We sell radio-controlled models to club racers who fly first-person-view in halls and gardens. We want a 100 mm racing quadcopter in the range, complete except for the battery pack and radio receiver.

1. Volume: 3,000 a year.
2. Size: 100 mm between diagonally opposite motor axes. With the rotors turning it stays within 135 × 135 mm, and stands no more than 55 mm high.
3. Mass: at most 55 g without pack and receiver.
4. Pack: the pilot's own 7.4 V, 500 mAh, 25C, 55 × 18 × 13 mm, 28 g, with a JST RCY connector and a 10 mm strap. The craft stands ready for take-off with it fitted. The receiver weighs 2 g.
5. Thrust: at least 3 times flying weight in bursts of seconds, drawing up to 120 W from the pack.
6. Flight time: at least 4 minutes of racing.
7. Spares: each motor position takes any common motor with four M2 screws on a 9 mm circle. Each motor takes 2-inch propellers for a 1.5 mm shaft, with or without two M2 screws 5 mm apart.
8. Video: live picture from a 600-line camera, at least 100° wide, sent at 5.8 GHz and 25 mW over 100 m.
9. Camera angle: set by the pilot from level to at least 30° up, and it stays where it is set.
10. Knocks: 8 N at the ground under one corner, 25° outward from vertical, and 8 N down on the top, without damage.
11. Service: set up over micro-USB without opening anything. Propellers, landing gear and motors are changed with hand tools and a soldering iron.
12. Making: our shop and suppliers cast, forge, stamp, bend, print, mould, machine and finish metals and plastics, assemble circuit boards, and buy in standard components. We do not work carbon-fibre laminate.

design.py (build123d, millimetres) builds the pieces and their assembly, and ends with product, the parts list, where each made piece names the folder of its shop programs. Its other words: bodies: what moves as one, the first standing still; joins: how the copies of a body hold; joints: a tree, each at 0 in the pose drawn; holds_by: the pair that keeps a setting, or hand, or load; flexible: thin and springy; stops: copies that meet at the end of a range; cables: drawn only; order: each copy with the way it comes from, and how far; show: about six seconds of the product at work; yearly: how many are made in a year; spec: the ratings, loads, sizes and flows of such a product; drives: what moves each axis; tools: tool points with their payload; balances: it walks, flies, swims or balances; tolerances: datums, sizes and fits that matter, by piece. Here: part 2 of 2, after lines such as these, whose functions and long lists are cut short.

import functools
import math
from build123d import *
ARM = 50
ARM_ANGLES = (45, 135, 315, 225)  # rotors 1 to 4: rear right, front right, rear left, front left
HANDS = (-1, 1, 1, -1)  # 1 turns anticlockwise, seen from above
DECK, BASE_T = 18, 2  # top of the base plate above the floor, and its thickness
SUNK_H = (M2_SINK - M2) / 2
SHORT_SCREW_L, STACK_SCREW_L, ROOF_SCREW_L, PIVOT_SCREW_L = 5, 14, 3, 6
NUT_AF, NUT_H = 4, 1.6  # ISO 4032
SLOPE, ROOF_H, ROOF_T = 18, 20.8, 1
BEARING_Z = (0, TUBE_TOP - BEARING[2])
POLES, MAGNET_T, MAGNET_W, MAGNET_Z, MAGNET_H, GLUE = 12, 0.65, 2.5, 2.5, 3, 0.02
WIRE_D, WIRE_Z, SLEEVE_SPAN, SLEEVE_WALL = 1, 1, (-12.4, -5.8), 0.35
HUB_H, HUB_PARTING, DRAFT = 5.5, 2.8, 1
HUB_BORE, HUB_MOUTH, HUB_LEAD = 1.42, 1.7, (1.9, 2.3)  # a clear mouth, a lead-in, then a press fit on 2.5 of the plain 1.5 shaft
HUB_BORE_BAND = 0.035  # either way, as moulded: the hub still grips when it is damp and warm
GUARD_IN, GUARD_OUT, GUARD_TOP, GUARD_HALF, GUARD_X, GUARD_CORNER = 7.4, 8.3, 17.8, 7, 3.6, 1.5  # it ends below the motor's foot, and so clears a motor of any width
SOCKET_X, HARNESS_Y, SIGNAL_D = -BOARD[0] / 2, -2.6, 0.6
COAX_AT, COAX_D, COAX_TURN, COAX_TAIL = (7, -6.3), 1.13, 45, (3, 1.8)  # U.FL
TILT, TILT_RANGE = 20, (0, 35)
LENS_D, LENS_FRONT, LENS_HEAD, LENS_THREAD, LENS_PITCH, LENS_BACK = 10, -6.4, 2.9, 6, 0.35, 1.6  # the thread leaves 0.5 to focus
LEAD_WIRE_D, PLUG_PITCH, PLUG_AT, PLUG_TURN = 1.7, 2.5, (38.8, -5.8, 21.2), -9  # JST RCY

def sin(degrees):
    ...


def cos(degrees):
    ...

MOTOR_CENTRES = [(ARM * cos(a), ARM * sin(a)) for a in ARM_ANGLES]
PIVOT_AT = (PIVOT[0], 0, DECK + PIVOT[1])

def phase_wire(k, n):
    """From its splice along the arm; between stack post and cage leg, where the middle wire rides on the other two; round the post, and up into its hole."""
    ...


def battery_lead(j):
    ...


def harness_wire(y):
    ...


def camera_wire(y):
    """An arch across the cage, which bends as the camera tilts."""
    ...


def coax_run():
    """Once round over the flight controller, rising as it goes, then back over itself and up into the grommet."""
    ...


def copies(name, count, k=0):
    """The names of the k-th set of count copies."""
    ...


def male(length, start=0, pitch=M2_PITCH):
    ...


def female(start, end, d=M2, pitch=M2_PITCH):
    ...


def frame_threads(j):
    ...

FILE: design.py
def put(names, way=None, travel=None):
    return {"put": [names] if isinstance(names, str) else names, **({"from": list(way), "travel": travel} if way else {})}


UP, DOWN, LEFT, RIGHT, AHEAD = (0, 0, 1), (0, 0, -1), (0, -1, 0), (0, 1, 0), (-1, 0, 0)
ROOF_UP, LENS_WAY = (sin(SLOPE), 0, cos(SLOPE)), (-cos(TILT), 0, sin(TILT))
PROPELLERS = ("Propeller CW-1", "Propeller CCW-1", "Propeller CCW-2", "Propeller CW-2")
FOUR = range(4)


def rotor_copies(k):
    return [f"{name}-{k + 1}" for name in ("Shaft", "Bell top", "Flux ring", "Shim", "E-clip")] + [PROPELLERS[k], *copies("Magnet", POLES, k), *copies("Bearing inner ring", 2, k)]


def motor_joins(k):
    n = k + 1
    return [[f"Shaft-{n}", f"Bell top-{n}", "press"], [PROPELLERS[k], f"Shaft-{n}", "press"],
            [f"Flux ring-{n}", f"Bell top-{n}", "glue"],  # on the spigot and its twelve fingers, against the rim
            *[[name, f"Winding-{n}", "press"] for name in copies("Splice sleeve", 3, k)],  # shrunk on; the wire sleeve sits round all three, and only lies on the arm
            [f"Stator core-{n}", f"Motor base-{n}", "glue"], [f"E-clip-{n}", f"Shaft-{n}", "snap"],
            *[[name, f"Flux ring-{n}", "glue"] for name in copies("Magnet", POLES, k)],
            *[[name, f"Motor base-{n}", "press"] for name in copies("Bearing outer ring", 2, k)],  # against the step, with retaining compound
            *[[name, f"Shaft-{n}", "press"] for name in copies("Bearing inner ring", 2, k)]]  # a push fit without interference: the balls hold the rings


def motor_steps(k):
    n, inward = k + 1, (-cos(ARM_ANGLES[k]), -sin(ARM_ANGLES[k]), 0)
    lower, upper = ([f"Bearing outer ring-{m}", f"Bearing inner ring-{m}"] for m in (2 * n - 1, 2 * n))
    # The finished bell is balanced with a spot of putty
    return [{"group": f"bell {n}", "steps": [put(f"Bell top-{n}"), put(f"Shaft-{n}", DOWN, 10), put(f"Flux ring-{n}", DOWN, 10),
                                             *[put(name, DOWN, 5) for name in copies("Magnet", POLES, k)]]},
            {"group": f"motor {n}", "steps": [put(f"Motor base-{n}"), put(lower, DOWN, 5), put(upper, UP, 5), put([f"Stator core-{n}", f"Winding-{n}"], UP, 8),
                                              *[put(name, inward, 5) for name in copies("Splice sleeve", 3, k)], put(f"Wire sleeve-{n}", inward, 8),
                                              put(f"@bell {n}", UP, 10), put(f"Shim-{n}", DOWN, 4), put(f"E-clip-{n}", inward, 10)]},
            put(f"@motor {n}", UP, 10), put(f"Leg-{n}", DOWN, 12), put(copies("Motor screw", 4, k), DOWN, 8)]


CARBON_BASE = {"material": "aluminium 7075-T6", "finish": "#252527 anodised aluminium"}
CARBON = {"material": "phenolic laminate", "finish": "#252527 plastic"}
PURPLE = {"material": "aluminium 6061-T6", "finish": "#e070f0 anodised aluminium"}
MAGENTA = {"material": "PA6", "finish": "#e619c3 translucent plastic"}
STEEL_SCREW = {"material": "steel", "finish": "blackened steel"}
NYLON = {"material": "PA6", "finish": "black plastic"}
BEIGE = {"material": "PA6", "finish": "#e8d5b0 plastic"}
WHITE = {"material": "PA6", "finish": "white plastic"}
STATOR = "wound stator 1103, 9 teeth, 7500 rpm/V, 7.4 V"
BALL_BEARING = "ball bearing 681XZZ 1.5x4x2"
LENS = "lens M6 x 0.35, 120 degrees"

product = {
    "name": "100 mm FPV racing quadcopter",
    "yearly": 3000,
    "pieces": {
        "Base plate": {"folder": "base_plate", **CARBON_BASE},
        "Side plate": {"folder": "side_plate", **CARBON},
        "Roof": {"folder": "roof", **CARBON},
        "Left frame": {"folder": "left_frame", **PURPLE, "threads": frame_threads(1)},
        "Right frame": {"folder": "right_frame", **PURPLE, "threads": frame_threads(-1)},
        "Leg": {"folder": "leg", "material": "PA6-GF30", "finish": "black plastic"},
        "Motor base": {"folder": "motor_base", **PURPLE},
        "Bell top": {"folder": "bell_top", **PURPLE},
        "Flux ring": {"folder": "flux_ring", "material": "mild steel S235", "finish": "blackened steel"},
        "Shaft": {"folder": "shaft", "material": "stainless steel 420", "finish": "stainless steel"},
        "Propeller CW": {"folder": "propeller_cw", **MAGENTA},
        "Propeller CCW": {"folder": "propeller_ccw", **MAGENTA},
        "Camera housing": {"folder": "camera_housing", "material": "ABS", "finish": "black plastic"},
        "Speed controller": {"folder": "speed_controller", "material": "FR4", "finish": "black plastic"},
        "Flight controller": {"folder": "flight_controller", "material": "FR4", "finish": "black plastic"},
        "Stator core": {"bought": STATOR, "material": "electrical steel", "finish": "grey steel", "grams": 0.8},
        "Winding": {"bought": STATOR, "material": "copper", "finish": "copper", "grams": 0.45},
        "Magnet": {"bought": "neodymium arc magnet N48SH 3 x 2.5 x 0.65, 150 C", "material": "neodymium", "finish": "nickel", "grams": 0.036},
        "Bearing outer ring": {"bought": BALL_BEARING, "material": "steel", "finish": "steel", "grams": 0.1},
        "Bearing inner ring": {"bought": BALL_BEARING, "material": "steel", "finish": "steel", "grams": 0.03},
        "Shim": {"bought": "brass shim washer 1.5 x 2.2 x 0.2", "material": "brass", "finish": "brass"},  # chosen to leave 0.05 of end play
        "E-clip": {"bought": "E-clip DIN 6799 size 1.2", "material": "spring steel", "finish": "blackened steel", "flexible": True},
        "Wire sleeve": {"bought": "heat-shrink sleeve 3 mm, black", "material": "rubber", "finish": "black rubber", "grams": 0.02},
        "Splice sleeve": {"bought": "thin-wall heat-shrink sleeve 1.2 mm, black", "material": "rubber", "finish": "black rubber"},
        # Tightened to 0.05 N m: 125 N each, 14 MPa on the leg's sole
        "Motor screw": {"bought": "wafer head cross-recess screw M2x5 with thread-locking patch", **STEEL_SCREW, "threads": male(SHORT_SCREW_L)},
        "Cage screw": {"bought": "countersunk cross-recess screw M2x5 with thread-locking patch", **STEEL_SCREW, "threads": male(SHORT_SCREW_L, SUNK_H)},
        "Roof screw": {"bought": "low pan head cross-recess screw M2x3 with thread-locking patch", **STEEL_SCREW, "threads": male(ROOF_SCREW_L)},
        # These run in the camera's ABS, so they go in dry and hold by friction alone
        "Pivot screw": {"bought": "wafer head thread-forming screw 2x6 with nylon patch", **STEEL_SCREW, "threads": male(PIVOT_SCREW_L, pitch=-0.6)},
        "Stack screw": {"bought": "nylon countersunk cross-recess screw M2x14", **NYLON, "threads": male(STACK_SCREW_L, SUNK_H)},
        "Stack nut": {"bought": "nylon hexagon nut M2", **NYLON, "threads": [female((0, 0, 0), (0, 0, NUT_H))]},
        "Spacer": {"bought": "nylon hexagon spacer M2 x 4", **NYLON},
        "Harness socket": {"bought": "JST SH socket SM06B-SRSS-TB, 6 ways, 1 A", **BEIGE, "grams": 0.15},
        "Harness plug": {"bought": "JST SH plug SHR-06V-S, 6 ways, 1 A", **WHITE, "grams": 0.08},
        "Camera socket": {"bought": "JST SH socket BM03B-SRSS-TB, 3 ways, 1 A", **BEIGE, "grams": 0.09},
        "Camera plug": {"bought": "JST SH plug SHR-03V-S, 3 ways, 1 A", **WHITE, "grams": 0.05},
        "USB socket": {"bought": "USB micro-B receptacle", "material": "stainless steel", "finish": "stainless steel", "grams": 0.25},
        "Fuse": {"bought": "surface-mount fuse 15 A, 6.1 x 2.7 x 2.7", "material": "glass", "finish": "white plastic", "grams": 0.13},  # ceramic, with plated ends
        "Thermistor": {"bought": "NTC thermistor 10 kohm, 1.6 x 0.8 x 0.8", "material": "glass", "finish": "black plastic", "grams": 0.005},  # glass-coated ceramic
        "Coax socket": {"bought": "U.FL receptacle 50 ohm", "material": "brass", "finish": "gold", "grams": 0.02},
        "Coax plug": {"bought": "U.FL plug for 1.13 mm coax", "material": "brass", "finish": "gold", "grams": 0.05},
        "Battery plug": {"bought": "JST RCY battery plug, 2 pins, 3 A, for a 7.4 V pack", "material": "PA6", "finish": "#f0403c plastic", "grams": 0.45},
        "Antenna": {"bought": "sleeve dipole antenna 5.8 GHz", "material": "brass", "finish": "#38383a plastic", "grams": 0.7},  # brass and coax under heat shrink
        "Grommet": {"bought": "rubber grommet 0.9 x 3.2 x 1", "material": "rubber", "finish": "black rubber"},  # it is slit to go round the coax
        "Lens": {"bought": LENS, "material": "ABS", "finish": "black plastic", "grams": 0.9,
                 "threads": [{"male": True, "d": LENS_THREAD, "pitch": LENS_PITCH, "from": [0, 0, LENS_FRONT + LENS_HEAD], "to": [0, 0, LENS_BACK]}]},
        "Lens glass": {"bought": LENS, "material": "glass", "finish": "#2c3a38 plastic", "grams": 0.02},  # coated glass
        "Sensor board": {"bought": "CMOS camera sensor module 600 TVL, 5 V 0.4 W", "material": "FR4", "finish": "green plastic", "grams": 0.5},
    },
    "tolerances": {name: {"features": [{"at": [0, 0, (HUB_LEAD[1] + HUB_H) / 2], "size": [-HUB_BORE_BAND, HUB_BORE_BAND]}]} for name in ("Propeller CW", "Propeller CCW")},
    "bodies": {
        "frame": ["Base plate-1"],
        **{f"rotor {k + 1}": rotor_copies(k) for k in FOUR},
        "camera": ["Camera housing-1", "Lens-1", "Lens glass-1", "Sensor board-1", *copies("Pivot screw", 2)],
    },
    "joins": [
        *[join for k in FOUR for join in motor_joins(k)],
        ["Side plate-1", "Left frame-1", "glue"], ["Side plate-2", "Right frame-1", "glue"],  # located by the pins
        *[[name, "Speed controller-1", "solder"] for name in ("Harness socket-1", "Fuse-1", "Thermistor-1")],
        *[[name, "Flight controller-1", "solder"] for name in ("Harness socket-2", "Camera socket-1", "USB socket-1", "Coax socket-1")],
        # The plugs hold by their own friction locks, and come out by hand
        ["Harness plug-1", "Harness socket-1", "press"], ["Harness plug-2", "Harness socket-2", "press"],
        ["Camera plug-1", "Camera socket-1", "press"], ["Coax plug-1", "Coax socket-1", "press"],
        ["Grommet-1", "Roof-1", "snap"], ["Antenna-1", "Grommet-1", "press"], ["Sensor board-1", "Camera housing-1", "glue"],
        ["Lens glass-1", "Lens-1", "glue"],  # set in its barrel as sold
        ["Lens-1", "Camera housing-1", "glue"],  # a drop on the thread, after focusing
    ],
    "joints": [
        *[{"name": f"rotor {k + 1}", "type": "hinge", "on": "frame", "moves": f"rotor {k + 1}", "at": [*MOTOR_CENTRES[k], DECK + BEARING_Z[1]], "axis": [0, 0, HANDS[k]]} for k in FOUR],
        {"name": "camera tilt", "type": "hinge", "on": "frame", "moves": "camera", "at": list(PIVOT_AT), "axis": [0, 1, 0],
         "range": [a - TILT for a in TILT_RANGE], "holds_by": ["Pivot screw-1", "Left frame-1"]},  # slacken both screws, tilt, tighten to 0.03 N m
    ],
    "stops": [{"joint": "camera tilt", "at": a - TILT, "between": ["Camera housing-1", "Left frame-1"]} for a in TILT_RANGE],
    # 7500 rpm/V gives 1.27 mN m an ampere: 3.1 A steady and 6 A peak, less 0.3 A of idle current; 35,000 rpm under the propeller.
    "drives": [{"joint": f"rotor {k + 1}", "by": [f"Stator core-{k + 1}", f"Flux ring-{k + 1}"], "rated": 0.0035, "peak": 0.007, "speed": 210000} for k in FOUR],
    "tools": [{"on": "Base plate-1", "at": [0, 0, DECK - BASE_T], "payload_kg": 0.03}],  # the owner's pack and receiver
    "balances": True,
    # With its pack it weighs 79 g. For each rotor, with the current that all four and the electronics take from the pack:
    #   hover, 18,600 rpm, 0.19 N, 1.3 A at 45 % duty, 2.7 A; the steady rating, 30,500 rpm, 0.52 N, 3.1 A at 82 %, 10.4 A;
    #   full throttle, for bursts of seconds, 35,000 rpm, 0.7 N, 4.7 mN m, 4 A, 16.3 A.
    # Rails. VBAT: the 2S 500 mAh 25C pack, 7.4 V, 12.5 A steady and twice that in bursts, which the owner plugs into the red plug; two 20 AWG leads
    #   to the speed controller, where the red one feeds a 15 A fuse. Pack, strap and receiver are the owner's, and are not fitted.
    #   The flight controller measures the pack and warns on the pilot's screen at 3.5 V a cell.
    #   It caps the motors' duty at 7.35 V divided by the pack's voltage, which holds the draw to 120 W.
    #   3V3 of the speed controller: linear regulator, 30 mA, for its four processors.
    #   5V: step-down converter on the flight controller, fed through the harness, which holds 5 V down to 5.5 V in, 0.5 A: camera, the owner's receiver and both regulators.
    #   3V3 of the flight controller: two linear regulators, 110 mA for processor, gyroscope and display chip, 110 mA for the video transmitter.
    # Motors 1 to 4: a three-phase bridge each on the speed controller, with gate drivers on VBAT, 10 A peak; three white wires; back EMF in place of an encoder, shorted phases as brake.
    #   All four processors read the one thermistor, and cut the rotors back alike when the board is hot.
    # Harness: VBAT, ground and four throttle signals. Camera: 5 V, ground, video. Antenna: coax from the transmitter. The gyroscope is on the board.
    # There is no stop button: disarming or a lost radio link cuts the throttle signals, and pulling the plug isolates the pack.
    "cables": [
        *[{"d": WIRE_D, "finish": "white plastic", "through": phase_wire(k, n)} for k in FOUR for n in range(3)],
        {"d": LEAD_WIRE_D, "finish": "#f0403c plastic", "through": battery_lead(-1)},
        {"d": LEAD_WIRE_D, "finish": "white plastic", "through": battery_lead(1)},
        *[{"d": SIGNAL_D, "finish": f"{colour} plastic", "through": harness_wire(n - 2.5)} for n, colour in enumerate(("red", "black", *["white"] * 4))],
        *[{"d": SIGNAL_D, "finish": f"{colour} plastic", "through": camera_wire(n - 1)} for n, colour in enumerate(("red", "black", "yellow"))],
        {"d": COAX_D, "finish": "#38383a plastic", "through": coax_run()},
    ],
    "order": [
        put("Base plate-1"),
        *[step for k in FOUR for step in motor_steps(k)],
        put(copies("Stack screw", 4), DOWN, 16), put(copies("Spacer", 4), UP, 14),
        {"group": "lower board", "steps": [put("Speed controller-1"), put(["Harness socket-1", "Fuse-1", "Thermistor-1"], UP, 5)]},
        put("@lower board", UP, 12), put("Battery plug-1", (1, 0, 0), 10),  # all fourteen wires are soldered now, from above
        put(copies("Spacer", 4, 1), UP, 10),
        {"group": "upper board", "steps": [put("Flight controller-1"), put(["Harness socket-2", "Camera socket-1", "Coax socket-1"], UP, 5), put("USB socket-1", DOWN, 5)]},
        put("@upper board", UP, 8), put(copies("Stack nut", 4), UP, 5), put(copies("Harness plug", 2), AHEAD, 5),
        {"group": "left side", "steps": [put("Left frame-1"), put("Side plate-1", RIGHT, 5)]},
        {"group": "right side", "steps": [put("Right frame-1"), put("Side plate-2", LEFT, 5)]},
        put("@left side", UP, 30), put("@right side", UP, 30), put(copies("Cage screw", 4), DOWN, 8),
        {"group": "camera", "steps": [put("Camera housing-1"), put(["Lens-1", "Lens glass-1"], LENS_WAY, 8), put("Sensor board-1", [-v for v in LENS_WAY], 4)]},
        put("@camera", (-1, 0, -0.6), 20), put("Pivot screw-1", LEFT, 8), put("Pivot screw-2", RIGHT, 8),
        {"group": "roof", "steps": [put("Roof-1"), put("Grommet-1", ROOF_UP, 4), put("Antenna-1", ROOF_UP, 5)]},  # the coax goes through first, plug ahead
        put(["Camera plug-1", "Coax plug-1"], UP, 4),  # with the roof held aside on the coax's slack
        put("@roof", ROOF_UP, 10), put(copies("Roof screw", 4), ROOF_UP, 5),
        put(list(PROPELLERS), UP, 8),  # conditioned nylon, about 80 N, with the shaft's end on a pin through the sole; they are levered off against the bell
    ],
    "show": [
        {"move": {"camera tilt": TILT_RANGE[0] - TILT}, "seconds": 0.7},
        {"move": {"camera tilt": TILT_RANGE[1] - TILT}, "seconds": 1},
        {"move": {f"rotor {k + 1}": 360 for k in FOUR}, "seconds": 1.3},
        {"move": {f"rotor {k + 1}": 2160 for k in FOUR}, "seconds": 1.7, "steady": True},
        {"move": {**{f"rotor {k + 1}": 3960 if k in (0, 2) else 3240 for k in FOUR}, "camera tilt": 0}, "seconds": 1.3, "steady": True},
    ],
    "spec": {"grams": 47, "volts": 7.4, "watts": 120,
             "loads": [*[{"on": name, "newtons": 0.7, "way": list(UP)} for name in PROPELLERS],
                       {"on": "Leg-1", "newtons": 8, "way": [0.3, 0.3, 0.9], "at": [(ARM + GUARD_OUT) * cos(45), (ARM + GUARD_OUT) * sin(45), 0]},
                       {"on": "Roof-1", "newtons": 8, "way": list(DOWN)}]},
}
